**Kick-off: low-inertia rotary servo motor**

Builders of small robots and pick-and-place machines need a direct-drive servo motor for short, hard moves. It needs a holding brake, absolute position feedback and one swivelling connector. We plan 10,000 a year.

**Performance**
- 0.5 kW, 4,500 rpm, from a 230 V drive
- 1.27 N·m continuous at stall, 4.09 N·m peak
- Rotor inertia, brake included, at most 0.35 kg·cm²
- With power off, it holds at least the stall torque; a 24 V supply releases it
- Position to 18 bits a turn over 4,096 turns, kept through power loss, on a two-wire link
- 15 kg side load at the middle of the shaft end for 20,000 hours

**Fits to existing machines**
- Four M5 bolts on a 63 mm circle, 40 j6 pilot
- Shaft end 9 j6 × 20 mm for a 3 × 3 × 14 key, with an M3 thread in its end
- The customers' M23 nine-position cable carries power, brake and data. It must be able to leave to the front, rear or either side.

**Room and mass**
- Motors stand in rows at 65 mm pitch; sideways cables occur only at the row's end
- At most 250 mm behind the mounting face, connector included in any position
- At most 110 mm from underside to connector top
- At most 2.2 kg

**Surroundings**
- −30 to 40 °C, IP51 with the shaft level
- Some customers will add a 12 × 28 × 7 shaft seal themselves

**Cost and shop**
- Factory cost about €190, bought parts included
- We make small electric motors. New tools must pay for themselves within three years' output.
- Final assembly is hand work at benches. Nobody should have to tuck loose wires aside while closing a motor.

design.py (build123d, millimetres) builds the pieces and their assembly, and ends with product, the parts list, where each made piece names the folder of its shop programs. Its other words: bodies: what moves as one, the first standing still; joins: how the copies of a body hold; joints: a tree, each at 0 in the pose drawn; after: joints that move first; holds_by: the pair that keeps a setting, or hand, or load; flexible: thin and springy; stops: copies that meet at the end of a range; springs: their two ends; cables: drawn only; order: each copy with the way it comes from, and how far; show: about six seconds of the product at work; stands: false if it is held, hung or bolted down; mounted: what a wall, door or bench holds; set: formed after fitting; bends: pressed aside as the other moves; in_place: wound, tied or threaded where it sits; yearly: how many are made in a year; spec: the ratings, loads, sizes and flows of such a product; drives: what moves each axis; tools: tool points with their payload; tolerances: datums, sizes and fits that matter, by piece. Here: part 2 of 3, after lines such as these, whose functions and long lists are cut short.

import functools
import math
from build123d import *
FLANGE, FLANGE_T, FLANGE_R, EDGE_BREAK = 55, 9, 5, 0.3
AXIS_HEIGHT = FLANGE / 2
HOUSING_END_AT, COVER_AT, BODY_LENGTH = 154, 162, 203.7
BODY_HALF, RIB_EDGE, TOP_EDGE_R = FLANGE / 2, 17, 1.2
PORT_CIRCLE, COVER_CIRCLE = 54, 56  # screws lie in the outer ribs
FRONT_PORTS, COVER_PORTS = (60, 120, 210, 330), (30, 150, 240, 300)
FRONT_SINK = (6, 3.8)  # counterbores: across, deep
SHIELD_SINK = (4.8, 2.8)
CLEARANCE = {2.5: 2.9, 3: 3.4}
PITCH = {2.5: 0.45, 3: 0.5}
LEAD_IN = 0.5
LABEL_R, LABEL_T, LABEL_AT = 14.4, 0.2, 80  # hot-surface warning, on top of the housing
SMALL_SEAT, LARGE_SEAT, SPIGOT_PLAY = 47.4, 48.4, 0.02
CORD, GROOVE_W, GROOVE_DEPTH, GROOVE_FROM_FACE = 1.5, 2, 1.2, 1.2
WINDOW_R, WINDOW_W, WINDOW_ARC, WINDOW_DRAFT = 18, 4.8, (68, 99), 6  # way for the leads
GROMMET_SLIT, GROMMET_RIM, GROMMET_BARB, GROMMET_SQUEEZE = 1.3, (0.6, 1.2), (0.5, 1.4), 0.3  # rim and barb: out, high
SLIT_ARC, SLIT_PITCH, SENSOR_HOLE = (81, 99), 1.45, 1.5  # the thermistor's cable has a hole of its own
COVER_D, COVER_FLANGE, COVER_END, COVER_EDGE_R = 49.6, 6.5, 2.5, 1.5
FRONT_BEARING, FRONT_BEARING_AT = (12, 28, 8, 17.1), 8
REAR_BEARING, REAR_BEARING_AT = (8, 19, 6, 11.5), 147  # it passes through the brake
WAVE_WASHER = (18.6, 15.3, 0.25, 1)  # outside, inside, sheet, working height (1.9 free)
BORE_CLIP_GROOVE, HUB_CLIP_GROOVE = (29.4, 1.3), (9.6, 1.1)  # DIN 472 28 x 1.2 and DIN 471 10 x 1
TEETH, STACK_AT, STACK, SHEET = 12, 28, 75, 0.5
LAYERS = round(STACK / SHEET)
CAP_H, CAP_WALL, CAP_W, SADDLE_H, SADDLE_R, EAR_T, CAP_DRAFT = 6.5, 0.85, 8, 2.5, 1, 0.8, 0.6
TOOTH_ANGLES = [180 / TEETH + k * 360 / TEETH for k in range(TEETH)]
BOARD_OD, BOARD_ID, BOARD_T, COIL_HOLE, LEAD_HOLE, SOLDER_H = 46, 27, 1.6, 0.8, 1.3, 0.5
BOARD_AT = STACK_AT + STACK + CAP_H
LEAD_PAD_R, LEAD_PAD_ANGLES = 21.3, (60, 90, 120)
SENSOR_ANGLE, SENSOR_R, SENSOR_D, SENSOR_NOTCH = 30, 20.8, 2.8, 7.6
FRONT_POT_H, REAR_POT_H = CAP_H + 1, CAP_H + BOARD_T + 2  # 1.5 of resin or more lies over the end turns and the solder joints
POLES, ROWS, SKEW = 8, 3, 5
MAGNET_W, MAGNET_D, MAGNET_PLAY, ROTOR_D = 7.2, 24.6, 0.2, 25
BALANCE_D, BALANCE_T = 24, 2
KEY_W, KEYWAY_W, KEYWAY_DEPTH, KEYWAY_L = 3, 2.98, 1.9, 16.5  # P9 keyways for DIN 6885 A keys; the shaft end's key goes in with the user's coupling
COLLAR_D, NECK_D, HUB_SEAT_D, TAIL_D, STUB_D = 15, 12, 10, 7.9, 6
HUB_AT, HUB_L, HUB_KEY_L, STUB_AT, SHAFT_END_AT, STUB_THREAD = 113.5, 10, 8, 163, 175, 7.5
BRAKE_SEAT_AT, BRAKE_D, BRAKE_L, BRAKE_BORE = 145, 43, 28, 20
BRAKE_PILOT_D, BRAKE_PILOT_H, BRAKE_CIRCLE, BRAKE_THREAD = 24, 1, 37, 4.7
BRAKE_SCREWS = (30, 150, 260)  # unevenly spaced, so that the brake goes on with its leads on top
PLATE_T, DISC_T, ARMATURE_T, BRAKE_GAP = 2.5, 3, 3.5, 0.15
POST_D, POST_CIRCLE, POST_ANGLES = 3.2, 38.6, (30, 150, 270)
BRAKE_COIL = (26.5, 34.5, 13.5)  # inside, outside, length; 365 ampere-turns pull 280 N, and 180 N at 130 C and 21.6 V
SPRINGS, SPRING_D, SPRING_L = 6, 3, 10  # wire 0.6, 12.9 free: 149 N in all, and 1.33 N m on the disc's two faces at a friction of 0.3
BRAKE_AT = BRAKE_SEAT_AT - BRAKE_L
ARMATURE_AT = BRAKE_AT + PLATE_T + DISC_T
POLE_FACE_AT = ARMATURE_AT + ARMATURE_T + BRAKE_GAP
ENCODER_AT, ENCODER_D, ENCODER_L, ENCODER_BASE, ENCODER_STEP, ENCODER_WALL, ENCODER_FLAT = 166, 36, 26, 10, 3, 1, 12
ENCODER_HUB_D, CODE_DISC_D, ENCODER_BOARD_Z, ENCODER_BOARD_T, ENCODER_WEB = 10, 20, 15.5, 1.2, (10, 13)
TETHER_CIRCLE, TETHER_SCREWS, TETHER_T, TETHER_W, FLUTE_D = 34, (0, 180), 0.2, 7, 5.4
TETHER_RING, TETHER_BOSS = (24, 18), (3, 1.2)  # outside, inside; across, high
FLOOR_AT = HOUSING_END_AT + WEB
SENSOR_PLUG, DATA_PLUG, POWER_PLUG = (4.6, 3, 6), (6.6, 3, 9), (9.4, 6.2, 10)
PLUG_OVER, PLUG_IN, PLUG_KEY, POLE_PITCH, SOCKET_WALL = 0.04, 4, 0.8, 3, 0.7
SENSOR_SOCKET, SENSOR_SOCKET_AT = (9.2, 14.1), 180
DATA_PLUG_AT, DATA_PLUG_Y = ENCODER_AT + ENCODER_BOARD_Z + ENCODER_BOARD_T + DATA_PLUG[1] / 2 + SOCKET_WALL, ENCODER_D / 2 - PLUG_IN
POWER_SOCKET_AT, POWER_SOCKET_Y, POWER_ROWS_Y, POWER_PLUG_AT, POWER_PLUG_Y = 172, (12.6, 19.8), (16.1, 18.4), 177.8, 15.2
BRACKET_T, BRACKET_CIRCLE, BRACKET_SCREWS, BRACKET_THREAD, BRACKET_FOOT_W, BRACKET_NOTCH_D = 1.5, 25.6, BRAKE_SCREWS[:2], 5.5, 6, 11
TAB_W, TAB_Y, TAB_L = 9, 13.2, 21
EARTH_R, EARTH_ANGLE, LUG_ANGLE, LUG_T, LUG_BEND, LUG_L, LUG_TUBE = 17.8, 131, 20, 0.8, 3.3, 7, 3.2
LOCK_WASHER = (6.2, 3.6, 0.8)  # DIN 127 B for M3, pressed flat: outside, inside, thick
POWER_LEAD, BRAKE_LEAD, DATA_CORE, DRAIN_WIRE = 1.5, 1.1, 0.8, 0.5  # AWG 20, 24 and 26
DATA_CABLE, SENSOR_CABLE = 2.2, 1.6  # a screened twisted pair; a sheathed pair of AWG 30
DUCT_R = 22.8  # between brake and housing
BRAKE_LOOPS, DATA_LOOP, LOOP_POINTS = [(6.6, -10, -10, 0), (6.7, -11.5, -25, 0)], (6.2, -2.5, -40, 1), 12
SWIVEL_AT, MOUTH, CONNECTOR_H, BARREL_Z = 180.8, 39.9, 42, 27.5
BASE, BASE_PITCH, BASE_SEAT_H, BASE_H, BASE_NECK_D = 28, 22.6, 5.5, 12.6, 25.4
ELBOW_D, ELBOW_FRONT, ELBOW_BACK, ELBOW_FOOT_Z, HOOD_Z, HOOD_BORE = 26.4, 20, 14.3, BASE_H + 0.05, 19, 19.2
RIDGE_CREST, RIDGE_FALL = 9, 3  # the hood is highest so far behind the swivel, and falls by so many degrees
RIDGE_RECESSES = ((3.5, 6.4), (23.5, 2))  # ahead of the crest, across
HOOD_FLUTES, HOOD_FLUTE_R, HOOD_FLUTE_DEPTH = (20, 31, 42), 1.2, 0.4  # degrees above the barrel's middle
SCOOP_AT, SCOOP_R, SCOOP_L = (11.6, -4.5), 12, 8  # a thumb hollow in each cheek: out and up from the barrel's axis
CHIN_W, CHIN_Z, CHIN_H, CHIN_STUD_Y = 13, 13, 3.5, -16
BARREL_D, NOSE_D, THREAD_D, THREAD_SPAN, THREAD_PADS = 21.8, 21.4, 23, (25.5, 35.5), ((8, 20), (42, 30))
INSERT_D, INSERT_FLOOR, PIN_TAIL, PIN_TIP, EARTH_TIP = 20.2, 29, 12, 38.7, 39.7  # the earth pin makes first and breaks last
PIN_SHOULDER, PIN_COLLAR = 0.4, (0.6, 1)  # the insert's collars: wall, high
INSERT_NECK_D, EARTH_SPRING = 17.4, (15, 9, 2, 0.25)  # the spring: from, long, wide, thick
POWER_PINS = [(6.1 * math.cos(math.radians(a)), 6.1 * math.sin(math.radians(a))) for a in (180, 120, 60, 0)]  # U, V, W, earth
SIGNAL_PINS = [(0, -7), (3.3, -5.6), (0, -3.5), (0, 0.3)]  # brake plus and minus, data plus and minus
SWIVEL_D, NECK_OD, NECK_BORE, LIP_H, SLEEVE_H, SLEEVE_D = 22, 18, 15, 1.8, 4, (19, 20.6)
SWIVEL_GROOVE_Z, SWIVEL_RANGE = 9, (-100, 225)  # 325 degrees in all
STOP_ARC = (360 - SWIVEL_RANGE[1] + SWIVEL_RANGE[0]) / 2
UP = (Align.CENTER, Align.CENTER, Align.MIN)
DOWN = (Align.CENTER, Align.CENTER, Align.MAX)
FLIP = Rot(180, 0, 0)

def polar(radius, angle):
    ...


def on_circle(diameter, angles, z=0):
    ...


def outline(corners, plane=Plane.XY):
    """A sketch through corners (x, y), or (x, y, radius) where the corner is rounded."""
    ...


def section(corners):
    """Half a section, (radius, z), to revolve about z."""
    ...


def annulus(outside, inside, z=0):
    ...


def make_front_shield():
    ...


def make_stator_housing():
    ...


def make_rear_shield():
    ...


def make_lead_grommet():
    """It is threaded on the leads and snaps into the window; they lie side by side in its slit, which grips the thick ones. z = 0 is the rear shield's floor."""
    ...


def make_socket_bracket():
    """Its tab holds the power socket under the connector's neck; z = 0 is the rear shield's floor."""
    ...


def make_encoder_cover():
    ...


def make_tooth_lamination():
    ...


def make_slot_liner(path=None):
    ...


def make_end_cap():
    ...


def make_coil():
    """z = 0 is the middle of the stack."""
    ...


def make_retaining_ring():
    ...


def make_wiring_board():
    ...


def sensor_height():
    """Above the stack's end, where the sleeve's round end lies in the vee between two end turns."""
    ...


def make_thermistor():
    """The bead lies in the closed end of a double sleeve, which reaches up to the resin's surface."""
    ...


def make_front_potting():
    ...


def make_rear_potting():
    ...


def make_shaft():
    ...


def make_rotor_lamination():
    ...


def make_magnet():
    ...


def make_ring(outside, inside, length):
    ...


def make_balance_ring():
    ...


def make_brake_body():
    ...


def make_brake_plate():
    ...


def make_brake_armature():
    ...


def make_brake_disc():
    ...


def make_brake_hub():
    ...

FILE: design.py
# ---------------------------------------------------------------- encoder: one bought unit; z = 0 is its front face


def encoder_outline(inset, z):
    """Round, with a flat on top for the plugs, and two flutes through which a key reaches the tether's screws."""
    with BuildSketch(Plane.XY.offset(z)) as sketch:
        Circle(ENCODER_D / 2 - inset)
        with Locations((0, ENCODER_FLAT - inset)):
            Rectangle(ENCODER_D, ENCODER_D, align=(Align.CENTER, Align.MIN), mode=Mode.SUBTRACT)
        with Locations(*on_circle(TETHER_CIRCLE, TETHER_SCREWS)):
            Circle(FLUTE_D / 2 + inset, mode=Mode.SUBTRACT)
    return sketch.sketch


def tether_rivets(z):
    return on_circle(sum(TETHER_RING) / 2, [angle + 90 for angle in TETHER_SCREWS], z)


def make_encoder_body():
    with BuildPart() as body:
        extrude(encoder_outline(0, 0), amount=ENCODER_BASE - ENCODER_STEP)
        extrude(encoder_outline(ENCODER_WALL, 0), amount=ENCODER_BASE)
        Cylinder(ENCODER_HUB_D / 2 + 0.03, ENCODER_BASE, align=UP, mode=Mode.SUBTRACT)
        with Locations(*tether_rivets(0)):  # two bosses, to which the tether is riveted
            Cylinder(TETHER_BOSS[0] / 2 - 0.1, TETHER_BOSS[1], align=DOWN)
            Cylinder(TETHER_BOSS[0] / 4, TETHER_BOSS[1] + TETHER_T, align=DOWN)
        with Locations(*tether_rivets(-TETHER_BOSS[1] - TETHER_T)):
            Cylinder(TETHER_BOSS[0] / 2 - 0.3, 0.4, align=DOWN)
    return body.part


def make_encoder_cap():
    rim, (wide, thick, _), (x, y), mouth = ENCODER_BASE - ENCODER_STEP, SENSOR_PLUG, SENSOR_SOCKET, SENSOR_SOCKET_AT - ENCODER_AT
    with BuildPart() as cap:
        extrude(encoder_outline(0, rim), amount=ENCODER_L - rim)
        chamfer(cap.faces().sort_by(Axis.Z)[-1].edges(), 0.4)
        extrude(encoder_outline(ENCODER_WALL, rim), amount=ENCODER_L - rim - ENCODER_WALL, mode=Mode.SUBTRACT)
        Cylinder(3.5, ENCODER_L, align=UP, mode=Mode.SUBTRACT)  # way in for the central screw
        with Locations((0, ENCODER_FLAT, DATA_PLUG_AT - ENCODER_AT)):  # window for the data socket
            Box(DATA_PLUG[0] + 2 * SOCKET_WALL + 0.2, 4 * ENCODER_WALL, DATA_PLUG[1] + 2 * SOCKET_WALL + 0.2, mode=Mode.SUBTRACT)
        with Locations((x, y, mouth)):  # the thermistor's socket stands on the flat
            Box(wide + 2 * SOCKET_WALL, thick + 2 * SOCKET_WALL, PLUG_IN + 2 * SOCKET_WALL, align=UP)
        with Locations(SENSOR_PLUG_PLACE):
            add(make_plug(SENSOR_PLUG, 0), mode=Mode.SUBTRACT)
    return cap.part


def make_encoder_board():
    top, (wide, thick, _) = ENCODER_BOARD_Z + ENCODER_BOARD_T, DATA_PLUG
    with BuildPart() as board:
        extrude(encoder_outline(ENCODER_WALL, ENCODER_BOARD_Z), amount=ENCODER_BOARD_T)
        Cylinder(ENCODER_HUB_D / 2 + 1, ENCODER_L, align=UP, mode=Mode.SUBTRACT)
        with Locations((0, -11, top)):  # controller and turn counter
            Box(7, 7, 1.2, align=UP)
        with Locations(*on_circle(22, (35, 145, 220, 320), top)):
            Box(3, 4, 1.5, align=UP)
        with Locations((0, -8.5, ENCODER_BOARD_Z)):  # light source and detector, over the code disc
            Box(5, 4, 2.8, align=DOWN)
        with Locations((0, DATA_PLUG_Y + PLUG_IN, top)):  # socket for the data pair and its screen
            Box(wide + 2 * SOCKET_WALL, ENCODER_D / 4 + 1, thick + 2 * SOCKET_WALL, align=(Align.CENTER, Align.MAX, Align.MIN))
        with Locations(DATA_PLUG_PLACE):
            add(make_plug(DATA_PLUG, 0), mode=Mode.SUBTRACT)
    return board.part


def make_encoder_hub():
    """The hollow shaft with its code disc."""
    front, hub, disc = STUB_AT - ENCODER_AT, ENCODER_HUB_D / 2, ENCODER_BASE + 1
    (web_front, web_back), end = ENCODER_WEB, ENCODER_WEB[1] + 4
    with BuildPart() as rotor:
        revolve(section([(STUB_D / 2 + 0.3, front), (hub + 1, front), (hub + 1, -0.05), (hub, -0.05), (hub, ENCODER_BASE + 0.05), (hub + 1, ENCODER_BASE + 0.05), (hub + 1, disc),
                         (CODE_DISC_D / 2, disc), (CODE_DISC_D / 2, disc + 1), (hub, disc + 1), (hub, end), (3.2, end), (3.2, web_back), (CLEARANCE[3] / 2, web_back),
                         (CLEARANCE[3] / 2, web_front), (STUB_D / 2, web_front), (STUB_D / 2, front + 0.3)]), Axis.Z)
    return rotor.part


def make_encoder_tether():
    """Stiff about the shaft and soft along it: the ring is riveted a quarter turn from the legs, and gives 0.5 under 8 N, at 520 MPa."""
    leg, foot, tip, ring_z = TETHER_RING[0] / 2 + 1, FLOOR_AT - ENCODER_AT, TETHER_CIRCLE / 2 + 3, -TETHER_BOSS[1] - TETHER_T
    with BuildPart() as tether:
        with BuildSketch(Plane.XZ):
            with BuildLine():
                FilletPolyline((-tip, foot), (-leg, foot), (-leg, ring_z), (leg, ring_z), (leg, foot), (tip, foot), radius=0.8)
                offset(amount=TETHER_T, side=Side.LEFT)
            make_face()
        extrude(amount=TETHER_W / 2, both=True)
        with Locations((0, 0, ring_z)):
            Cylinder(TETHER_RING[0] / 2, TETHER_T, align=UP)
            Cylinder(TETHER_RING[1] / 2, TETHER_T, align=UP, mode=Mode.SUBTRACT)
        with Locations(*tether_rivets(ring_z)):
            Cylinder(TETHER_BOSS[0] / 4, TETHER_T, align=UP, mode=Mode.SUBTRACT)
        with Locations(*on_circle(TETHER_CIRCLE, TETHER_SCREWS, foot)):
            Cylinder(CLEARANCE[2.5] / 2, TETHER_T, align=UP, mode=Mode.SUBTRACT)
    return tether.part


# ---------------------------------------------------------------- plugs and the power socket

SENSOR_PLUG_PLACE = Location((*SENSOR_SOCKET, SENSOR_SOCKET_AT - ENCODER_AT + PLUG_IN))  # in the encoder
DATA_PLUG_PLACE = Location((0, DATA_PLUG_Y, DATA_PLUG_AT - ENCODER_AT), (90, 0, 0))  # in the encoder
POWER_PLUG_PLACE = Location((0, POWER_PLUG_Y, POWER_PLUG_AT - FLOOR_AT), (90, 0, 0))  # over the rear shield's floor


def make_plug(size, over=PLUG_OVER):
    """It goes in toward +z, and its nose is at z = 0; the cut corner keys it."""
    with BuildPart() as plug:
        Box(size[0] + over, *size[1:], align=DOWN)
        chamfer(plug.edges().filter_by(Axis.Z)[0], PLUG_KEY)
    return plug.part


def make_power_socket():
    """It slides onto the bracket's tab. The leads latch into its front, and the plug goes in from above; z = 0 is the rear shield's floor."""
    (wide, thick, _), (low, high), front = POWER_PLUG, POWER_SOCKET_Y, POWER_SOCKET_AT - FLOOR_AT
    with BuildPart() as socket:
        with Locations((0, low, front)):
            Box(wide + 2 * SOCKET_WALL, high - low, POWER_PLUG_AT + thick / 2 + SOCKET_WALL - POWER_SOCKET_AT, align=(Align.CENTER, Align.MIN, Align.MIN))
        chamfer(socket.edges().filter_by(Axis.Z).group_by(Axis.Y)[-1], LEAD_IN)
        with Locations((0, TAB_Y, 0)):
            Box(TAB_W, BRACKET_T - PLUG_OVER, TAB_L, align=(Align.CENTER, Align.MIN, Align.MIN), mode=Mode.SUBTRACT)
        with Locations(POWER_PLUG_PLACE):
            add(make_plug(POWER_PLUG, 0), mode=Mode.SUBTRACT)
    return socket.part


# ---------------------------------------------------------------- connector: one bought unit; z = 0 is the cover's pad

BARREL = Plane(origin=(0, 0, BARREL_Z), x_dir=(1, 0, 0), z_dir=(0, -1, 0))


def stop_lug(inside, outside, start):
    with BuildPart() as lug:
        low = LIP_H + SLEEVE_H + 0.3
        revolve(Rot(0, 0, start) * section([(inside, low), (outside, low), (outside, low + 1.5), (inside, low + 1.5)]), Axis.Z, STOP_ARC)
    return lug.part


def make_connector_base():
    neck = BASE_NECK_D / 2
    with BuildPart() as base:
        with BuildSketch():
            RectangleRounded(BASE, BASE, (BASE - BASE_PITCH) / 2)
        extrude(amount=BASE_H)
        revolve(section([(BASE, BASE_SEAT_H + 1), (16.6, BASE_SEAT_H + 1), (14.2, 10.3), (neck, 10.8), (neck, BASE_H), (BASE, BASE_H)]), Axis.Z, mode=Mode.SUBTRACT)
        with GridLocations(BASE_PITCH, BASE_PITCH, 2, 2):
            Cylinder(CLEARANCE[3] / 2 - 0.1, BASE_H, align=UP, mode=Mode.SUBTRACT)
            with Locations((0, 0, BASE_SEAT_H)):
                Cylinder(3.1, BASE_H, align=UP, mode=Mode.SUBTRACT)
        revolve(section([(0, 0), (NECK_OD / 2 + 0.05, 0), (NECK_OD / 2 + 0.05, LIP_H), (SWIVEL_D / 2, LIP_H), (SWIVEL_D / 2, BASE_H), (0, BASE_H)]), Axis.Z, mode=Mode.SUBTRACT)
        extrude(annulus(SWIVEL_D + 2 * GROOVE_W - 0.4, SWIVEL_D - 0.4), amount=GROOVE_DEPTH, mode=Mode.SUBTRACT)
        with Locations((0, 0, LIP_H)):
            with PolarLocations(SWIVEL_D / 2, 3, start_angle=90):  # notches for the sleeve's teeth
                Box(1.2, 2, SLEEVE_H, align=UP, mode=Mode.SUBTRACT)
        add(stop_lug(NECK_OD / 2 + 0.3, SWIVEL_D / 2 + 0.2, SWIVEL_RANGE[0] - STOP_ARC))
    return base.part


def make_swivel_sleeve():
    with BuildPart() as sleeve:
        extrude(annulus(SLEEVE_D[1], SLEEVE_D[0]), amount=SLEEVE_H)
        with PolarLocations(SWIVEL_D / 2 - 0.2, 3, start_angle=90):
            Box(1.5, 2, SLEEVE_H, align=UP)
    return sleeve.part


def elbow_foot():
    """The lower part of the elbow from outside, above the base: a drum with a collar for the hood, and a chin under the barrel."""
    r = ELBOW_D / 2
    with BuildPart() as foot:
        revolve(section([(0, ELBOW_FOOT_Z), (r, ELBOW_FOOT_Z, 0.5), (r, HOOD_Z), (r - 1.5, HOOD_Z), (r - 1.5, HOOD_Z + 3), (0, HOOD_Z + 3)]), Axis.Z)
        with BuildSketch(Plane.XY.offset(CHIN_Z)):
            with Locations((0, -r)):
                RectangleRounded(CHIN_W, 2 * (ELBOW_FRONT - r - 1), 3)
        extrude(amount=CHIN_H)
    return foot.part


def elbow_passage():
    """The way for the leads: along the barrel, and down the neck."""
    with BuildPart() as passage:
        with Locations((0, 0, BARREL_Z)):
            Cylinder(NECK_BORE / 2, CONNECTOR_H, align=DOWN)
        with Locations(BARREL.offset(-NECK_BORE / 2 - 1)):
            Cylinder(HOOD_BORE / 2, CONNECTOR_H, align=UP)
    return passage.part


def make_connector_elbow():
    neck, journal, groove, step = NECK_OD / 2, SWIVEL_D / 2 - 0.03, SWIVEL_D / 2 - GROOVE_DEPTH, SWIVEL_GROOVE_Z - 1
    with BuildPart() as elbow:
        add(elbow_foot())
        revolve(section([(0, -1.5), (neck + 0.6, -1.5), (neck + 0.6, -0.05), (neck, -0.05), (neck, step), (journal, step), (journal, SWIVEL_GROOVE_Z), (groove, SWIVEL_GROOVE_Z),
                         (groove, SWIVEL_GROOVE_Z + GROOVE_W), (journal, SWIVEL_GROOVE_Z + GROOVE_W), (journal, ELBOW_FOOT_Z), (0, ELBOW_FOOT_Z)]), Axis.Z)  # the neck, its end swaged under the base
        with Locations((0, 0, LIP_H + 0.3)):
            with PolarLocations(neck - 2.3, 3, start_angle=30):  # cams that flex the sleeve
                Cylinder(3, SLEEVE_H - 0.6, align=UP)
        add(stop_lug(neck - 0.2, SWIVEL_D / 2 - 0.3, 0))
        add(elbow_passage(), mode=Mode.SUBTRACT)
    return elbow.part


def make_connector_hood():
    r, top, crest = ELBOW_D / 2, CONNECTOR_H - BARREL_Z, Location((0, RIDGE_CREST, CONNECTOR_H), (RIDGE_FALL, 0, 0))
    ridge, plan = [(11.6, 5.6), (9.2, 10), (6.4, 11.9), (4.8, top, 1)], [(r + 0.2, -ELBOW_FRONT), (r + 0.2, 2.5, 12), (7.8, ELBOW_BACK, 2)]
    with BuildPart() as hood:
        with BuildSketch(BARREL.offset(-ELBOW_BACK)):  # round, with a faceted ridge along the top
            Circle(r - 0.1)
            add(outline(ridge + [(-x, *rest) for x, *rest in ridge[::-1]]))
        extrude(amount=ELBOW_BACK + ELBOW_FRONT)
        with Locations(BARREL.offset(ELBOW_FRONT)):  # the ridge slopes down to the barrel's collar
            Cone(r + CONNECTOR_H / 6, r + 0.1, CONNECTOR_H, align=DOWN, mode=Mode.INTERSECT)
        split(bisect_by=Plane(crest), keep=Keep.BOTTOM)
        extrude(outline(plan + [(-x, *rest) for x, *rest in plan[::-1]]), amount=CONNECTOR_H, mode=Mode.INTERSECT)
        revolve(section([(0, HOOD_Z), (r, HOOD_Z), (r, BARREL_Z), (r - 1, BARREL_Z + 3), (0, BARREL_Z + 3)]), Axis.Z)
        wedge = [(0.8 * r, -r / 2), (CHIN_W / 2 + 0.4, 0.2 - ELBOW_FRONT, 3.5)]  # it blends the drum into the chin
        extrude(outline(wedge + [(-x, *rest) for x, *rest in wedge[::-1]], Plane.XY.offset(CHIN_Z)), amount=BARREL_Z - CHIN_Z, dir=(0, 0, 1))
        add(elbow_foot(), mode=Mode.SUBTRACT)
        add(elbow_passage(), mode=Mode.SUBTRACT)
        for ahead, d in RIDGE_RECESSES:
            with Locations(crest * Pos(0, -ahead)):
                Cylinder(d / 2, 0.3, align=DOWN, mode=Mode.SUBTRACT)
        with BuildSketch(BARREL.offset(ELBOW_FRONT)):  # flutes along both shoulders
            with Locations(*on_circle(ELBOW_D + 2 * (HOOD_FLUTE_R - HOOD_FLUTE_DEPTH), [90 + side * (90 - angle) for angle in HOOD_FLUTES for side in (-1, 1)])):
                Circle(HOOD_FLUTE_R)
        extrude(amount=-ELBOW_FRONT - ELBOW_BACK, mode=Mode.SUBTRACT)
        with BuildSketch(BARREL.offset(ELBOW_FRONT)):
            with Locations(*[(side * (SCOOP_AT[0] + SCOOP_R), SCOOP_AT[1]) for side in (-1, 1)]):
                Circle(SCOOP_R)
        extrude(amount=-SCOOP_L, mode=Mode.SUBTRACT)
    return hood.part


def make_connector_barrel():
    """Its axis is z, from the swivel toward the mouth."""
    collar, shell, (first, last) = ELBOW_D / 2, BARREL_D / 2, THREAD_SPAN
    ridges = [(r, first + k + dz) for k in range(round(last - first)) for r, dz in ((shell + 0.15, 0), (THREAD_D / 2, 0.4), (THREAD_D / 2, 0.6))]
    with BuildPart() as barrel:
        revolve(section([(INSERT_NECK_D / 2, PIN_TAIL + 2), (HOOD_BORE / 2, PIN_TAIL + 2), (HOOD_BORE / 2, ELBOW_FRONT), (collar, ELBOW_FRONT), (collar, ELBOW_FRONT + 2), (collar - 0.8, ELBOW_FRONT + 2.8),
                         (shell - 0.2, ELBOW_FRONT + 2.8), (shell - 0.2, first - 0.8), (shell, first - 0.6), (shell, last + 0.4), (NOSE_D / 2, last + 0.7), (NOSE_D / 2, MOUTH - 0.3),
                         (NOSE_D / 2 - 0.3, MOUTH), (INSERT_D / 2, MOUTH), (INSERT_D / 2, first), (INSERT_NECK_D / 2, first)]), Axis.Z)
        thread = section([(shell - 0.2, first), *ridges, (shell + 0.15, last), (shell - 0.2, last)])
        for group in (0, 120, 240):  # the thread stands on three pairs of pads, for the plug's quick lock
            for start, arc in THREAD_PADS:
                revolve(Rot(0, 0, 180 - group - start - arc) * thread, Axis.Z, arc)
    return barrel.part


def make_connector_insert():
    neck, (wall, high), (start, long, wide, _) = INSERT_NECK_D / 2, PIN_COLLAR, EARTH_SPRING
    spare = (-SIGNAL_PINS[1][0], SIGNAL_PINS[1][1])  # the ninth position stays empty
    with BuildPart() as insert:
        revolve(section([(0, PIN_TAIL + 1), (neck, PIN_TAIL + 1), (neck, THREAD_SPAN[0]), (INSERT_D / 2, THREAD_SPAN[0]), (INSERT_D / 2, MOUTH - 0.1), (INSERT_D / 2 - 0.6, MOUTH - 0.1),
                         (INSERT_D / 2 - 1, MOUTH - 0.8), (INSERT_D / 2 - 1, INSERT_FLOOR), (0, INSERT_FLOOR)]), Axis.Z)
        with Locations((0, INSERT_D / 2 - 1.2, INSERT_FLOOR)):  # key
            Box(2.4, 1.4, MOUTH - INSERT_FLOOR - 1, align=UP)
        for places, d in ((POWER_PINS, 2), ([*SIGNAL_PINS, spare], 1)):
            with Locations(*places):
                with Locations((0, 0, INSERT_FLOOR)):
                    Cylinder(d / 2 + PIN_SHOULDER + wall, high, align=UP)
                Cylinder(d / 2 + PIN_SHOULDER, INSERT_FLOOR + high, align=UP, mode=Mode.SUBTRACT)
        with Locations((*POWER_PINS[3], start - 0.3)):  # pocket for the earth spring
            Box(neck, wide + 0.2, long + 0.6, align=(Align.MIN, Align.CENTER, Align.MIN), mode=Mode.SUBTRACT)
    return insert.part


def make_contact(d, tip=PIN_TIP):
    shank = d / 2 + PIN_SHOULDER
    with BuildPart() as contact:
        revolve(section([(0, PIN_TAIL), (shank, PIN_TAIL), (shank, INSERT_FLOOR), (d / 2, INSERT_FLOOR), (d / 2, tip, 0.4 * d), (0, tip)]), Axis.Z)
    return contact.part


def make_earth_spring():
    """A bow that stands on the earth contact and presses on the barrel; free, it is 0.4 higher."""
    (start, long, wide, thick), foot, crown = EARTH_SPRING, POWER_PINS[3][0] + 1 + PIN_SHOULDER, INSERT_NECK_D / 2 - 0.03
    with BuildPart() as spring:
        with BuildSketch(Plane.XZ):
            with BuildLine():
                for lift in (0, thick):
                    ThreePointArc((foot + lift, start), (crown - thick + lift, start + long / 2), (foot + lift, start + long))
                for z in (start, start + long):
                    Line((foot, z), (foot + thick, z))
            make_face()
        extrude(amount=wide / 2, both=True)
    return spring.part


def make_chin_stud():
    with BuildPart() as head:
        Cylinder(1.8, 2, align=DOWN)
        fillet(head.edges().group_by(Axis.Z)[0], 0.7)
    return head.part


# ---------------------------------------------------------------- standard parts


def make_cap_screw(d, length):
    head, key = {2.5: (4.5, 2), 3: (5.5, 2.5)}[d]
    with BuildPart() as screw:
        Cylinder(head / 2, d, align=UP)
        chamfer(screw.edges().group_by(Axis.Z)[-1], 0.1 * d)
        Cylinder(d / 2, length, align=DOWN)
        chamfer(screw.edges().group_by(Axis.Z)[0], 0.12 * d)
        with BuildSketch(Plane.XY.offset(d)):
            RegularPolygon(key / 2, 6, major_radius=False)
        extrude(amount=-0.55 * d, mode=Mode.SUBTRACT)
    return screw.part


def make_inner_ring(bore, outside, width, shoulder):
    with BuildPart() as ring:
        extrude(annulus(shoulder, bore), amount=width)
        chamfer(ring.edges().filter_by(GeomType.CIRCLE).group_by(SortBy.RADIUS)[0], 0.3)
        with Locations((0, 0, width / 2)):  # raceway
            Torus((bore + outside) / 4, 0.3 * (outside - bore) / 2 + 0.02, mode=Mode.SUBTRACT)
    return ring.part


def make_outer_ring(bore, outside, width, shoulder):
    """With the balls and the two seals, which lie a little below its faces."""
    with BuildPart() as ring:
        extrude(annulus(outside, shoulder + 0.1), amount=width)
        chamfer(ring.edges().filter_by(GeomType.CIRCLE).group_by(SortBy.RADIUS)[-1], 0.3)
        with Locations((0, 0, 0), (0, 0, width)):
            Cylinder(0.41 * outside, 0.6, mode=Mode.SUBTRACT)
        with Locations((0, 0, width / 2)):
            Torus((bore + outside) / 4, 0.3 * (outside - bore) / 2)
    return ring.part


def make_wave_washer():
    outside, inside, sheet, high = WAVE_WASHER
    wave = (high - sheet) / 2
    rims = [Edge.make_spline([(*polar(d / 2, a), wave + polar(wave, 3 * a)[0]) for a in range(0, 360, 10)], periodic=True) for d in (inside, outside)]
    with BuildPart() as washer:
        extrude(Face.make_surface_from_curves(*rims), amount=sheet, dir=(0, 0, 1))
    return washer.part


def make_bore_circlip():
    outer, lug, width, gap, hole = BORE_CLIP_GROOVE[0] / 2, 4.8, 2.9, 5.4, 2
    eye = math.degrees(math.asin((gap / 2 + hole) / (outer - lug + hole)))
    with BuildPart() as clip:
        with BuildSketch():
            Circle(outer)
            with Locations((0, -0.2 * width)):
                Circle(outer - 0.8 * width, mode=Mode.SUBTRACT)
            with Locations(*on_circle(2 * (outer - lug + hole), (270 - eye, 270 + eye))):
                Circle(hole - 0.1)
                Circle(hole / 2, mode=Mode.SUBTRACT)
            Rectangle(gap, 2 * outer, align=(Align.CENTER, Align.MAX), mode=Mode.SUBTRACT)
        extrude(amount=1.2)
    return clip.part


def make_shaft_circlip():
    inner, lug, width, gap, hole = HUB_CLIP_GROOVE[0] / 2, 3.3, 1.8, 2.4, 1.5
    eye = math.degrees(math.asin((gap / 2 + hole) / (inner + lug - hole)))
    with BuildPart() as clip:
        with BuildSketch():
            with Locations((0, 0.2 * width)):
                Circle(inner + 0.8 * width)
            with Locations(*on_circle(2 * (inner + lug - hole), (270 - eye, 270 + eye))):
                Circle(hole - 0.05)
                Circle(hole / 2, mode=Mode.SUBTRACT)
            Circle(inner, mode=Mode.SUBTRACT)
            Rectangle(gap, 2 * (inner + lug), align=(Align.CENTER, Align.MAX), mode=Mode.SUBTRACT)
        extrude(amount=1)
    return clip.part


def make_hub_key():
    """DIN 6885 A; it lies along z, with its underside on y = 0."""
    with BuildPart() as key:
        with BuildSketch(Plane.XZ):
            SlotOverall(HUB_KEY_L, KEY_W, rotation=90)
        extrude(amount=KEY_W)
        chamfer(key.faces().sort_by(Axis.Y)[0].edges() + key.faces().sort_by(Axis.Y)[-1].edges(), 0.2)
    return key.part


def make_o_ring(bore):
    with BuildPart() as ring:
        Torus((bore + CORD) / 2, CORD / 2)
    return ring.part


def make_lock_washer():
    outside, inside, thick = LOCK_WASHER
    with BuildPart() as washer:
        extrude(annulus(outside, inside), amount=thick)
        with Locations(Location((outside / 2, 0, thick / 2), (30, 0, 0))):  # the slanting split
            Box(outside / 2, 0.25, 4 * thick, mode=Mode.SUBTRACT)
    return washer.part


def make_earth_terminal():
    """Its tongue is bent up beside the screw's head."""
    with BuildPart() as lug:
        with BuildSketch():
            Circle(2.8)
            Rectangle(LUG_BEND + LUG_T, LUG_TUBE - 0.4, align=(Align.MIN, Align.CENTER))
            Circle(1.6, mode=Mode.SUBTRACT)
        extrude(amount=LUG_T)
        with Locations((LUG_BEND, 0)):
            Box(LUG_T, LUG_TUBE - 0.4, LUG_L / 2, align=(Align.MIN, Align.CENTER, Align.MIN))
        fillet(lug.edges().filter_by(Axis.Y).group_by(Axis.Z)[0].sort_by(Axis.X)[-1], LUG_T)
        with Locations((LUG_BEND + LUG_TUBE / 2 + 0.05, 0, LUG_L)):
            Cylinder(LUG_TUBE / 2, 4.5, align=DOWN)
            Cylinder(0.85, 4.5, align=DOWN, mode=Mode.SUBTRACT)
    return lug.part


def make_warning_label():
    with BuildPart() as label:
        with BuildSketch() as sign:
            RegularPolygon(LABEL_R, 3, rotation=90)
            fillet(sign.vertices(), 1)
        extrude(amount=LABEL_T)
    return label.part


# ---------------------------------------------------------------- places

MOTOR = Plane(origin=(0, 0, AXIS_HEIGHT), x_dir=(-1, 0, 0), z_dir=(0, 1, 0)).location
PAD_HEIGHT = AXIS_HEIGHT + BODY_HALF
CONNECTOR = Location((0, SWIVEL_AT, PAD_HEIGHT))
GROOVE_MIDDLE, SPIGOT_LAND = GROOVE_FROM_FACE + GROOVE_W / 2, GROOVE_FROM_FACE / 2
ROW_LAYERS = LAYERS // ROWS


def at(behind, angle=0, radius=0):
    """So far behind the mounting face, turned about the shaft and moved out from it."""
    return MOTOR * Rot(0, 0, angle) * Pos(radius, 0, behind)


def row_angle(row):
    return (row - 1) * SKEW


def magnet_angle(row, pole):
    return row_angle(row) + pole * 360 / POLES


if __name__ == "__main__":
    tooth_lamination, rotor_lamination, magnet = make_tooth_lamination(), make_rotor_lamination(), make_magnet()
    end_cap, slot_liner, coil, retaining_ring, balance_ring = make_end_cap(), make_slot_liner(), make_coil(), make_retaining_ring(), make_balance_ring()
    brake_spring, power_pin, signal_pin = make_ring(SPRING_D, SPRING_D - 1.2, SPRING_L), make_contact(2), make_contact(1)
    m3 = {length: make_cap_screw(3, length) for length in (8, 10, 12, 20)}
    m2_5 = {length: make_cap_screw(2.5, length) for length in (6, 12, 16)}
    small_o_ring = make_o_ring(SMALL_SEAT - 2 * GROOVE_DEPTH)
    assembly = Compound(children=[
        at(0) * make_front_shield(),  # Front shield-1
        at(FLANGE_T) * make_stator_housing(),  # Stator housing-1
        at(HOUSING_END_AT) * make_rear_shield(),  # Rear shield-1
        at(FLOOR_AT) * make_lead_grommet(),  # Lead grommet-1
        at(COVER_AT) * make_encoder_cover(),  # Encoder cover-1
        *[at(FRONT_SINK[1], a, PORT_CIRCLE / 2) * FLIP * m3[12] for a in FRONT_PORTS],  # Front screw
        *[at(COVER_AT - SHIELD_SINK[1], a, PORT_CIRCLE / 2) * m2_5[12] for a in FRONT_PORTS],  # Shield screw
        *[at(COVER_AT + COVER_FLANGE, a, COVER_CIRCLE / 2) * m3[20] for a in COVER_PORTS],  # Cover screw
        *[at(z) * small_o_ring for z in (FLANGE_T + GROOVE_MIDDLE, COVER_AT - GROOVE_MIDDLE)],  # Spigot O-ring
        at(HOUSING_END_AT - GROOVE_MIDDLE) * make_o_ring(LARGE_SEAT - 2 * GROOVE_DEPTH),  # Rear shield O-ring-1
        *[at(STACK_AT + k * SHEET, a) * tooth_lamination for a in TOOTH_ANGLES for k in range(LAYERS)],  # Stator tooth lamination
        *[place * end_cap for a in TOOTH_ANGLES for place in (at(STACK_AT, a) * FLIP, at(STACK_AT + STACK, a))],  # End cap
        *[at(STACK_AT + STACK / 2, a) * side * slot_liner for a in TOOTH_ANGLES for side in (Pos(), FLIP)],  # Slot liner
        *[at(STACK_AT + STACK / 2, a) * coil for a in TOOTH_ANGLES],  # Stator coil
        *[place * retaining_ring for place in (at(STACK_AT - EAR_T) * FLIP, at(STACK_AT + STACK + EAR_T))],  # Retaining ring
        at(BOARD_AT) * make_wiring_board(),  # Wiring board-1
        at(STACK_AT + STACK + sensor_height(), SENSOR_ANGLE, SENSOR_R) * make_thermistor(),  # Thermistor-1
        at(STACK_AT) * FLIP * make_front_potting(),  # Front potting-1
        at(STACK_AT + STACK) * make_rear_potting(),  # Rear potting-1
        at(0) * make_shaft(),  # Shaft-1
        *[at(STACK_AT + k * SHEET, row_angle(k // ROW_LAYERS)) * rotor_lamination for k in range(LAYERS)],  # Rotor lamination
        *[at(STACK_AT + row * STACK / ROWS + MAGNET_PLAY / 2, magnet_angle(row, pole)) * magnet for row in range(ROWS) for pole in range(POLES)],  # Rotor magnet
        at(STACK_AT) * make_ring(ROTOR_D, MAGNET_D, STACK),  # Rotor band-1
        *[at(z) * balance_ring for z in (STACK_AT - BALANCE_T, STACK_AT + STACK)],  # Balance ring
        at(FRONT_BEARING_AT) * make_inner_ring(*FRONT_BEARING),  # Front bearing inner ring-1
        at(FRONT_BEARING_AT) * make_outer_ring(*FRONT_BEARING),  # Front bearing outer ring-1
        at(FRONT_BEARING_AT + FRONT_BEARING[2]) * make_bore_circlip(),  # Bearing circlip-1
        at(REAR_BEARING_AT) * make_inner_ring(*REAR_BEARING),  # Rear bearing inner ring-1
        at(REAR_BEARING_AT) * make_outer_ring(*REAR_BEARING),  # Rear bearing outer ring-1
        at(REAR_BEARING_AT + REAR_BEARING[2]) * make_wave_washer(),  # Wave washer-1
        at(HUB_AT + HUB_L / 2) * Pos(0, KEYWAY_DEPTH - HUB_SEAT_D / 2) * make_hub_key(),  # Hub key-1
        at(HUB_AT) * make_brake_hub(),  # Brake hub-1
        at(HUB_AT + HUB_L) * make_shaft_circlip(),  # Hub circlip-1
        at(BRAKE_AT) * make_brake_plate(),  # Brake fixed plate-1

        at(BRAKE_AT + PLATE_T) * make_brake_disc(),  # Brake disc-1
        at(ARMATURE_AT) * make_brake_armature(),  # Brake armature-1
        at(POLE_FACE_AT) * make_brake_body(),  # Brake body-1
        at(POLE_FACE_AT + 0.5) * make_ring(BRAKE_COIL[1], BRAKE_COIL[0], BRAKE_COIL[2]),  # Brake coil-1
        *[at(POLE_FACE_AT - BRAKE_GAP, k * 360 / SPRINGS, POST_CIRCLE / 2) * brake_spring for k in range(SPRINGS)],  # Brake spring
        *[at(FLOOR_AT, a, BRAKE_CIRCLE / 2) * m2_5[16] for a in BRAKE_SCREWS],  # Brake screw
        at(FLOOR_AT, EARTH_ANGLE, EARTH_R) * Rot(0, 0, LUG_ANGLE - EARTH_ANGLE) * make_earth_terminal(),  # Earth terminal-1
        at(FLOOR_AT + LUG_T, EARTH_ANGLE, EARTH_R) * make_lock_washer(),  # Earth lock washer-1
        at(FLOOR_AT + LUG_T + LOCK_WASHER[2], EARTH_ANGLE, EARTH_R) * m3[8],  # Earth screw-1
        at(FLOOR_AT) * make_socket_bracket(),  # Socket bracket-1
        *[at(FLOOR_AT + BRACKET_T, a, BRACKET_CIRCLE / 2) * m2_5[6] for a in BRACKET_SCREWS],  # Bracket screw
        at(FLOOR_AT) * make_power_socket(),  # Power socket-1
        at(FLOOR_AT) * POWER_PLUG_PLACE * make_plug(POWER_PLUG),  # Power plug-1
        at(ENCODER_AT) * make_encoder_body(),  # Encoder body-1
        at(ENCODER_AT) * make_encoder_cap(),  # Encoder cap-1
        at(ENCODER_AT) * make_encoder_board(),  # Encoder board-1
        at(ENCODER_AT) * make_encoder_hub(),  # Encoder hub-1
        at(ENCODER_AT) * make_encoder_tether(),  # Encoder tether-1
        at(ENCODER_AT + ENCODER_WEB[1]) * m3[10],  # Encoder screw-1
        *[at(FLOOR_AT + TETHER_T, a, TETHER_CIRCLE / 2) * m2_5[6] for a in TETHER_SCREWS],  # Tether screw
        at(ENCODER_AT) * SENSOR_PLUG_PLACE * make_plug(SENSOR_PLUG),  # Thermistor plug-1
        at(ENCODER_AT) * DATA_PLUG_PLACE * make_plug(DATA_PLUG),  # Encoder plug-1
        CONNECTOR * make_connector_base(),  # Connector base-1
        CONNECTOR * Pos(0, 0, GROOVE_DEPTH - CORD / 2) * make_o_ring(SWIVEL_D + 0.5),  # Connector O-ring-1
        CONNECTOR * Pos(0, 0, LIP_H) * make_swivel_sleeve(),  # Swivel sleeve-1
        CONNECTOR * Pos(0, 0, SWIVEL_GROOVE_Z + GROOVE_W / 2) * make_o_ring(SWIVEL_D - 2 * GROOVE_DEPTH),  # Swivel O-ring-1
        CONNECTOR * make_connector_elbow(),  # Connector elbow-1
        CONNECTOR * make_connector_hood(),  # Connector hood-1
        CONNECTOR * Pos(0, CHIN_STUD_Y, CHIN_Z) * make_chin_stud(),  # Elbow stud-1
        CONNECTOR * BARREL.location * make_connector_barrel(),  # Connector barrel-1
        CONNECTOR * BARREL.location * make_connector_insert(),  # Connector insert-1
        *[CONNECTOR * BARREL.location * Pos(*xy) * power_pin for xy in POWER_PINS[:3]],  # Power contact
        CONNECTOR * BARREL.location * Pos(*POWER_PINS[3]) * make_contact(2, EARTH_TIP),  # Earth contact-1
        CONNECTOR * BARREL.location * make_earth_spring(),  # Earth spring-1
        *[CONNECTOR * BARREL.location * Pos(*xy) * signal_pin for xy in SIGNAL_PINS],  # Signal contact
        *[CONNECTOR * place * Pos(0, 0, BASE_SEAT_H) * m3[10] for place in GridLocations(BASE_PITCH, BASE_PITCH, 2, 2)],  # Connector screw
        Pos(0, LABEL_AT, PAD_HEIGHT) * make_warning_label(),  # Warning label-1
    ])


# ---------------------------------------------------------------- product

BRAKE = "spring-applied holding brake 1.3 N m, 24 V 0.35 A, bore 10, 43 x 28, lining friction 0.3 or more"
ENCODER = "absolute multi-turn encoder 18 bit, 4096 turns, 36 x 26, hollow shaft 6, two-wire link, rated to 125 C, with tether"
SWIVEL = "swivel flange 28 x 28 for an angled M23 connector, 325 degrees"
RECEPTACLE = "M23 angled connector hood with pin insert, 9 positions, 630 V 15 A, wired, its harness set as a coil"
RESIN = "epoxy potting resin, class F 155 C, cast under vacuum"
BLACK, GREEN_YELLOW = "#1d1d1f paint", "#8fb52a"
REAR, FRONT, ABOVE, BELOW = [0, 1, 0], [0, -1, 0], [0, 0, 1], [0, 0, -1]


def copies(piece, count, first=1):
    return [f"{piece}-{k}" for k in range(first, first + count)]


def point(behind, angle=0, radius=0):
    return list(at(behind, angle, radius).position)


def outward(angle):
    x, z = polar(1, angle)
    return [-x, 0, z]


def put(pieces, way, travel):
    return {"put": pieces, "from": way, "travel": travel}


def stacked(layers):
    """Steps that pile up a pack of laminations."""
    return [{"put": layers[:1]}] + [put([layer], REAR, 2) for layer in layers[1:]]


TOOTH_PACKS = [copies("Stator tooth lamination", LAYERS, k * LAYERS + 1) for k in range(TEETH)]
ROTOR_PACKS = [copies("Rotor lamination", ROW_LAYERS, row * ROW_LAYERS + 1) for row in range(ROWS)]
MAGNETS = [(f"Rotor magnet-{row * POLES + pole + 1}", row, pole) for row in range(ROWS) for pole in range(POLES)]
POTTINGS = ["Front potting-1", "Rear potting-1"]  # one casting, joined through the slots
BRAKE_PARTS = ["Brake body-1", "Brake coil-1", "Brake armature-1", "Brake disc-1", "Brake fixed plate-1", *copies("Brake spring", SPRINGS)]
ENCODER_PARTS = ["Encoder body-1", "Encoder cap-1", "Encoder board-1", "Encoder hub-1", "Encoder tether-1"]
ELBOW_PARTS = ["Connector elbow-1", "Elbow stud-1", "Swivel O-ring-1"]
LOCKED = [("Front screw", 4, "Stator housing-1"), ("Shield screw", 4, "Stator housing-1"), ("Cover screw", 4, "Stator housing-1"), ("Connector screw", 4, "Encoder cover-1"),
          ("Brake screw", 3, "Brake body-1"), ("Bracket screw", 2, "Rear shield-1"), ("Tether screw", 2, "Rear shield-1"), ("Encoder screw", 1, "Shaft-1")]  # medium-strength thread locker
HOOD_PARTS = ["Connector hood-1", "Connector barrel-1", "Connector insert-1", *copies("Power contact", 3), "Earth contact-1", "Earth spring-1", *copies("Signal contact", 4)]


def tooth_joins(k):
    """Laminations are bonded by their baked coating, and the wound tooth by the potting resin."""
    pack, coil, caps, liners = TOOTH_PACKS[k], f"Stator coil-{k + 1}", copies("End cap", 2, 2 * k + 1), copies("Slot liner", 2, 2 * k + 1)
    pairs = [*zip(pack, pack[1:]), *zip(caps, (pack[0], pack[-1])), *zip(caps, copies("Retaining ring", 2)), *[(coil, part) for part in caps + liners],
             *zip(caps, POTTINGS), (pack[0], "Stator housing-1")]  # the housing is shrunk over the whole stack and bonded to it
    seam = [pack[LAYERS // 2], TOOTH_PACKS[k - 1][LAYERS // 2], "weld"]  # by laser along the whole notch, while a collet closes the ring on a mandrel
    return [[a, b, "glue"] for a, b in pairs] + [seam, [coil, "Wiring board-1", "solder"]]


def tooth_steps(k):
    (front_cap, rear_cap), liners = copies("End cap", 2, 2 * k + 1), copies("Slot liner", 2, 2 * k + 1)
    return stacked(TOOTH_PACKS[k]) + [put([front_cap], FRONT, 10), put([rear_cap], REAR, 10), put(liners[:1], outward(TOOTH_ANGLES[k] + 90), 10),
                                      put(liners[1:], outward(TOOTH_ANGLES[k] - 90), 10), {"put": [f"Stator coil-{k + 1}"], "in_place": "wound"}]


def via(x, behind, above, way=FRONT):
    """A point of a lead, beside and above the shaft's axis."""
    return ["frame", [x, behind, AXIS_HEIGHT + above], way]


def along(x, behind, radius, way=FRONT):
    """A point of a lead that runs along the top of the motor, x beside the middle."""
    return via(x, behind, math.sqrt(radius**2 - x**2), way)


def in_elbow(x, behind, above, way):
    """A point of a lead, beside and behind the swivel's axis and above the barrel's."""
    return ["elbow", [x, SWIVEL_AT + behind, PAD_HEIGHT + BARREL_Z + above], way]


def cable(d, colour, through):
    return {"d": d, "finish": f"{colour} plastic", "through": through}


def service_loop(pole, radius, above, start, turns):
    """Clockwise down the elbow's neck, straightening toward a pole (x, behind, above the shaft's axis) of a plug."""
    x, behind, low = pole[0], pole[1] - SWIVEL_AT, pole[2] - BODY_HALF - BARREL_Z
    off_axis, end = math.hypot(x, behind), math.degrees(math.atan2(behind, -x)) % 360 + 360 * turns

    def place(rise):
        spread, wound = math.sin(min(2.5 * rise, 1) * math.pi / 2) ** 2, (rise**2 if rise < 0.5 else rise - 0.25) / 0.75
        across, back = polar(off_axis + (radius - off_axis) * spread, end - (end - start) * wound)
        return Vector(-across, back, low + (above - low) * rise)

    rises = [1 - k / LOOP_POINTS for k in range(LOOP_POINTS)]
    return [*[in_elbow(*place(rise), list((place(rise - 0.001) - place(rise + 0.001)).normalized())) for rise in rises], via(*pole, BELOW)]


def harness_lead(d, colour, pin, loop, column, row):
    """From the tail of a contact to its pole of the power plug."""
    pole = (column * POLE_PITCH, POWER_PLUG_AT + row * POLE_PITCH / 2, POWER_PLUG_Y + POWER_PLUG[2])
    return cable(d, colour, [in_elbow(pin[0], -PIN_TAIL, pin[1], REAR), *service_loop(pole, *loop)])


def data_pair():
    """The screen, its two cores, and its drain wire to the barrel."""
    (x, plus), (_, minus), (radius, *winding) = *SIGNAL_PINS[2:], DATA_LOOP
    middle, start, drain = (plus + minus) / 2, (x - 2, 5 - PIN_TAIL), polar((INSERT_NECK_D + HOOD_BORE) / 4, 205)

    def way(aside):
        return [in_elbow(*start, middle + aside, [-0.6, 0.8, 0]), *service_loop((x, DATA_PLUG_AT + aside, DATA_PLUG_Y + DATA_PLUG[2]), radius + aside, *winding)]

    return [cable(DATA_CABLE, "green", way(0)),
            *[cable(DATA_CORE, colour, [in_elbow(x, -PIN_TAIL, pin, REAR), *way(side * DATA_CORE / 2)]) for colour, pin, side in (("grey", plus, -1), ("orange", minus, 1))],
            cable(DRAIN_WIRE, "grey", [in_elbow(drain[0], -PIN_TAIL - 2, drain[1], REAR), in_elbow(drain[0], -PIN_TAIL, drain[1], REAR), in_elbow(*start, middle, [0.8, 0.6, 0])])]


def through_the_grommet(column, row, place):
    """From a pole of the power socket to a place in the slit, counted from its middle."""
    return [via(column * POLE_PITCH, POWER_SOCKET_AT, POWER_ROWS_Y[row]), *[along(place * SLIT_PITCH, z, WINDOW_R) for z in (FLOOR_AT + GROMMET_RIM[1], HOUSING_END_AT - 2.2)]]


def phase_lead(colour, column):
    x, angle = 2 * column * SLIT_PITCH, LEAD_PAD_ANGLES[column + 1]
    ends = ((BRAKE_AT + 2, DUCT_R), (STACK_AT + STACK + REAR_POT_H, LEAD_PAD_R), (BOARD_AT + BOARD_T, LEAD_PAD_R))
    return cable(POWER_LEAD, colour, [*through_the_grommet(column, 1, 2 * column), *[along(x, z, DUCT_R) for z in (BRAKE_SEAT_AT - 2.2, BRAKE_SEAT_AT - 7)],
                                      *[["frame", point(z, angle, radius), FRONT] for z, radius in ends]])


def brake_lead(colour, column, place):
    x = place * SLIT_PITCH
    return cable(BRAKE_LEAD, colour, [*through_the_grommet(column, 0, place), along(x, BRAKE_SEAT_AT - 3, WINDOW_R), along(x, POLE_FACE_AT + BRAKE_COIL[2] - 3, BRAKE_COIL[1] / 2, [0, -0.95, -0.3])])


def earth_lead():
    (x, y), (dx, dy) = polar(EARTH_R, EARTH_ANGLE), polar(LUG_BEND + LUG_TUBE / 2, LUG_ANGLE)
    return cable(POWER_LEAD, GREEN_YELLOW, [via(POLE_PITCH, POWER_SOCKET_AT, POWER_ROWS_Y[0]), via(-x - dx, FLOOR_AT + LUG_L, y + dy)])


def sensor_lead():
    """Round the brake, through its own hole in the grommet, and in a bow to its plug."""
    (x, y), hole, plug_at = SENSOR_SOCKET, WINDOW_ARC[0], SENSOR_SOCKET_AT + PLUG_IN - SENSOR_PLUG[2]
    first, last, slant = BRAKE_AT + 2.5, BRAKE_SEAT_AT - 2.5, (SENSOR_ANGLE + hole) / 2
    places = [(STACK_AT + STACK + REAR_POT_H, SENSOR_ANGLE, SENSOR_R), (first, SENSOR_ANGLE, DUCT_R), (last, hole, DUCT_R), (HOUSING_END_AT - 2.2, hole, WINDOW_R), (FLOOR_AT + GROMMET_RIM[1], hole, WINDOW_R)]
    through = [["frame", point(*place), REAR] for place in places]
    through.insert(2, ["frame", point((first + last) / 2, slant, DUCT_R), list(Vector(outward(slant + 90)) + Vector(REAR))])
    return cable(SENSOR_CABLE, "yellow", [*through, via(-x - 2.5, (FLOOR_AT + plug_at) / 2 + 1.5, y, REAR), via(-x, plug_at, y, REAR)])


product = {
    "name": "Low-inertia brushless servo motor with brake and absolute encoder",
    "yearly": 10000,
    "pieces": {
        "Front shield": {"folder": "front_shield", "material": "aluminium A380", "finish": "aluminium", "inside": BLACK},  # black, with face, pilot and seats bare
        "Stator housing": {"folder": "stator_housing", "material": "aluminium 6063-T6", "finish": BLACK},
        "Rear shield": {"folder": "rear_shield", "material": "aluminium A380", "finish": BLACK},
        "Encoder cover": {"folder": "encoder_cover", "material": "aluminium A380", "finish": BLACK},
        "Lead grommet": {"folder": "lead_grommet", "material": "silicone", "finish": "black rubber"},
        "Socket bracket": {"folder": "socket_bracket", "material": "galvanised steel DX51D", "finish": "zinc steel"},
        "Shaft": {"folder": "shaft", "material": "alloy steel 42CrMo4", "finish": "steel"},
        "Stator tooth lamination": {"folder": "tooth_lamination", "material": "electrical steel M400-50A", "finish": "steel"},
        "Rotor lamination": {"folder": "rotor_lamination", "material": "electrical steel M400-50A", "finish": "steel"},
        "Balance ring": {"folder": "balance_ring", "material": "brass C260", "finish": "brass"},
        "End cap": {"folder": "end_cap", "material": "PBT-GF30 V0", "finish": "#d9cfb4 plastic"},
        "Retaining ring": {"folder": "retaining_ring", "material": "PBT-GF30 V0", "finish": "#d9cfb4 plastic"},
        "Slot liner": {"folder": "slot_liner", "material": "PPSU", "finish": "#e3cf9a plastic", "set": True},
        "Wiring board": {"folder": "wiring_board", "material": "FR4", "finish": "green plastic"},
        "Stator coil": {"bought": "enamelled copper wire 0.5, grade 2, class H, 45 turns", "material": "copper", "finish": "copper", "grams": 14},
        "Thermistor": {"bought": "NTC winding thermistor 10 k in a closed double sleeve 2.8, reinforced insulation tested at 4 kV, with sheathed cable", "material": "polyimide",
                       "finish": "blue plastic", "grams": 0.08},
        "Front potting": {"bought": RESIN, "material": "epoxy", "finish": "clear", "grams": 7.5},
        "Rear potting": {"bought": RESIN, "material": "epoxy", "finish": "clear", "grams": 10},
        "Rotor magnet": {"bought": "NdFeB N42SH loaf magnet 24.8 x 7.2 x 2.5, nickel plated", "material": "neodymium", "finish": "nickel", "grams": 3.1},
        "Rotor band": {"bought": "glass-fibre banding tape 0.2, resin impregnated", "material": "glass fibre", "finish": "#cfc48f plastic", "grams": 2.2},
        "Front bearing inner ring": {"bought": "BEARING 6001", "finish": "steel"},  # both bearings have C4 clearance, two FKM seals (2RS) and grease for 150 C, for life
        "Front bearing outer ring": {"bought": "BEARING 6001", "finish": "blackened steel"},
        "Rear bearing inner ring": {"bought": "BEARING 698", "finish": "steel"},
        "Rear bearing outer ring": {"bought": "BEARING 698", "finish": "blackened steel"},
        "Bearing circlip": {"bought": "bore circlip DIN 472 28 x 1.2, groove 29.4 x 1.3", "material": "spring steel", "finish": "blackened spring steel", "grams": 1.8, "flexible": True},
        "Hub circlip": {"bought": "shaft circlip DIN 471 10 x 1, groove 9.6 x 1.1", "material": "spring steel", "finish": "blackened spring steel", "grams": 0.4, "flexible": True},
        "Wave washer": {"bought": "wave spring washer for bearing 626, 18.6 x 15.3 x 0.25, 25 N", "material": "spring steel", "finish": "bright steel", "grams": 0.172, "flexible": True},
        "Hub key": {"bought": "parallel key DIN6885 A 3 x 3 x 8, steel C45", "material": "steel C45", "finish": "bright steel", "grams": 0.5},
        "Brake body": {"bought": BRAKE, "material": "mild steel S235", "finish": "zinc steel", "grams": 120,
                       "threads": [{"male": False, "d": 2.5, "pitch": PITCH[2.5], "from": [x, y, z], "to": [x, y, z - BRAKE_THREAD]} for x, y, z in on_circle(BRAKE_CIRCLE, BRAKE_SCREWS, BRAKE_SEAT_AT - POLE_FACE_AT)]},
        "Brake coil": {"bought": BRAKE, "material": "copper", "finish": "copper", "grams": 23},
        "Brake armature": {"bought": BRAKE, "material": "mild steel S235", "finish": "steel", "grams": 28},
        "Brake fixed plate": {"bought": BRAKE, "material": "mild steel S235", "finish": "zinc steel", "grams": 19},
        "Brake disc": {"bought": BRAKE, "material": "friction composite", "finish": "#5a4a3a plastic", "grams": 4},
        "Brake spring": {"bought": BRAKE, "material": "spring steel", "finish": "steel", "grams": 0.2},
        "Brake hub": {"bought": "hexagon brake hub 20 x 10, bore 10 with keyway", "material": "steel C45", "finish": "blackened steel", "grams": 21},
        "Encoder body": {"bought": ENCODER, "material": "aluminium", "finish": "aluminium", "grams": 27},
        "Encoder cap": {"bought": ENCODER, "material": "PBT", "finish": "#2c4f8c plastic", "grams": 4},
        "Encoder board": {"bought": ENCODER, "material": "FR4", "finish": "green plastic", "grams": 4},
        "Encoder hub": {"bought": ENCODER, "material": "stainless steel 303", "finish": "steel", "grams": 11},
        "Encoder tether": {"bought": ENCODER, "material": "stainless spring steel 301", "finish": "stainless steel", "grams": 0.6},
        "Thermistor plug": {"bought": "keyed crimp plug, 2 poles, 2 mm pitch", "material": "PA6-GF30 V0", "finish": "white plastic", "grams": 0.1},
        "Encoder plug": {"bought": "keyed crimp plug, 3 poles, 2 mm pitch", "material": "PA6-GF30 V0", "finish": "white plastic", "grams": 0.2},
        "Power plug": {"bought": "keyed crimp plug, 6 poles, 3 mm pitch, 600 V 8.5 A", "material": "PA6-GF30 V0", "finish": "black plastic", "grams": 0.8},
        "Power socket": {"bought": "keyed angled crimp socket, 6 poles, 3 mm pitch, 600 V 8.5 A, for a 9 x 1.5 tab", "material": "PA6-GF30 V0", "finish": "black plastic", "grams": 0.8},
        "Earth terminal": {"bought": "bare angled ring terminal 0.5 to 1 mm2, M3", "material": "copper, tinned", "finish": "tin", "grams": 0.5},
        "Earth lock washer": {"bought": "spring lock washer M3, DIN 127 B, 3.1 x 6.2 x 0.8", "material": "zinc steel", "finish": "zinc steel", "grams": 0.114},
        "Connector base": {"bought": SWIVEL, "material": "zinc", "finish": BLACK, "grams": 22},
        "Connector elbow": {"bought": SWIVEL, "material": "zinc", "finish": BLACK, "grams": 28},
        "Connector hood": {"bought": RECEPTACLE, "material": "zinc", "finish": BLACK, "grams": 50},
        "Connector barrel": {"bought": RECEPTACLE, "material": "zinc", "finish": "nickel", "grams": 16},
        "Connector insert": {"bought": RECEPTACLE, "material": "PBT", "finish": "#6e1a14 plastic", "grams": 6},
        "Power contact": {"bought": RECEPTACLE, "material": "brass", "finish": "gold", "grams": 1},
        "Earth contact": {"bought": RECEPTACLE, "material": "brass", "finish": "gold", "grams": 1},
        "Earth spring": {"bought": RECEPTACLE, "material": "phosphor bronze", "finish": "tin", "grams": 0.04, "flexible": True},
        "Signal contact": {"bought": RECEPTACLE, "material": "brass", "finish": "gold", "grams": 0.4},
        "Elbow stud": {"bought": SWIVEL, "material": "steel", "finish": "nickel", "grams": 0.2},
        "Swivel sleeve": {"bought": SWIVEL, "material": "PA6", "finish": "white plastic", "grams": 0.3, "flexible": True},
        "Swivel O-ring": {"bought": SWIVEL, "material": "rubber NBR", "finish": "black rubber", "grams": 0.15},
        "Connector O-ring": {"bought": "ORING 22.5x1.5", "material": "rubber FKM", "finish": "black rubber"},
        "Spigot O-ring": {"bought": "ORING 45x1.5", "material": "rubber FKM", "finish": "black rubber"},
        "Rear shield O-ring": {"bought": "ORING 46x1.5", "material": "rubber FKM", "finish": "black rubber"},
        "Front screw": {"bought": "ISO4762 M3x12", "finish": "zinc steel"},
        "Cover screw": {"bought": "ISO4762 M3x20", "finish": "blackened steel"},
        "Connector screw": {"bought": "ISO4762 M3x10", "finish": "zinc steel"},
        "Encoder screw": {"bought": "ISO4762 M3x10", "finish": "zinc steel"},
        "Earth screw": {"bought": "ISO4762 M3x8", "finish": "zinc steel"},
        "Shield screw": {"bought": "ISO4762 M2.5x12", "finish": "zinc steel"},
        "Brake screw": {"bought": "ISO4762 M2.5x16", "finish": "zinc steel"},
        "Bracket screw": {"bought": "ISO4762 M2.5x6", "finish": "zinc steel"},
        "Tether screw": {"bought": "ISO4762 M2.5x6", "finish": "zinc steel"},
        "Warning label": {"bought": "hot-surface warning label ISO 7010 W017, side 25, self-adhesive, for 150 C", "material": "polyimide", "finish": "yellow plastic", "grams": 0.08},
    },
    "bodies": {
        "frame": ["Stator housing-1"],
        "rotor": ["Shaft-1", *sum(ROTOR_PACKS, []), *[name for name, _, _ in MAGNETS], "Rotor band-1", *copies("Balance ring", 2), "Front bearing inner ring-1",
                  "Rear bearing inner ring-1", "Hub key-1", "Brake hub-1", "Hub circlip-1", "Brake disc-1", "Encoder hub-1", "Encoder screw-1"],  # the disc also floats along its hub
        "armature": ["Brake armature-1"],
        "elbow": ELBOW_PARTS + HOOD_PARTS,
    },
    "joins": [
        *[join for k in range(TEETH) for join in tooth_joins(k)],
        ["Thermistor-1", "Rear potting-1", "glue"], *[[resin, piece, "glue"] for resin, ring in zip(POTTINGS, copies("Retaining ring", 2)) for piece in (ring, "Stator housing-1")],
        *[[screw, piece, "glue"] for name, count, piece in LOCKED for screw in copies(name, count)],
        ["Balance ring-1", ROTOR_PACKS[0][0], "glue"], ["Balance ring-2", ROTOR_PACKS[-1][-1], "glue"],  # by the magnets' epoxy
        *[[a, b, "glue"] for pack in ROTOR_PACKS for a, b in zip(pack, pack[1:])],
        *[[name, "Shaft-1", "press"] for name in (*sum(ROTOR_PACKS, []), *copies("Balance ring", 2), "Front bearing inner ring-1", "Rear bearing inner ring-1", "Hub key-1")],
        *[[name, ROTOR_PACKS[row][ROW_LAYERS // 2], "magnet"] for name, row, _ in MAGNETS],  # each is glued to all the laminations under it
        *[[name, "Rotor band-1", "glue"] for name, _, _ in MAGNETS],
        ["Connector hood-1", "Connector elbow-1", "press"],  # flange and hood are sold as one connector
        ["Lead grommet-1", "Rear shield-1", "snap"], ["Encoder cap-1", "Encoder body-1", "press"],  # the cap comes fitted
        ["Warning label-1", "Stator housing-1", "glue"],
        ["Power socket-1", "Socket bracket-1", "press"], ["Power plug-1", "Power socket-1", "press"],  # the socket latches on its tab, and the plugs in their sockets
        ["Thermistor plug-1", "Encoder cap-1", "press"], ["Encoder plug-1", "Encoder board-1", "press"],
    ],
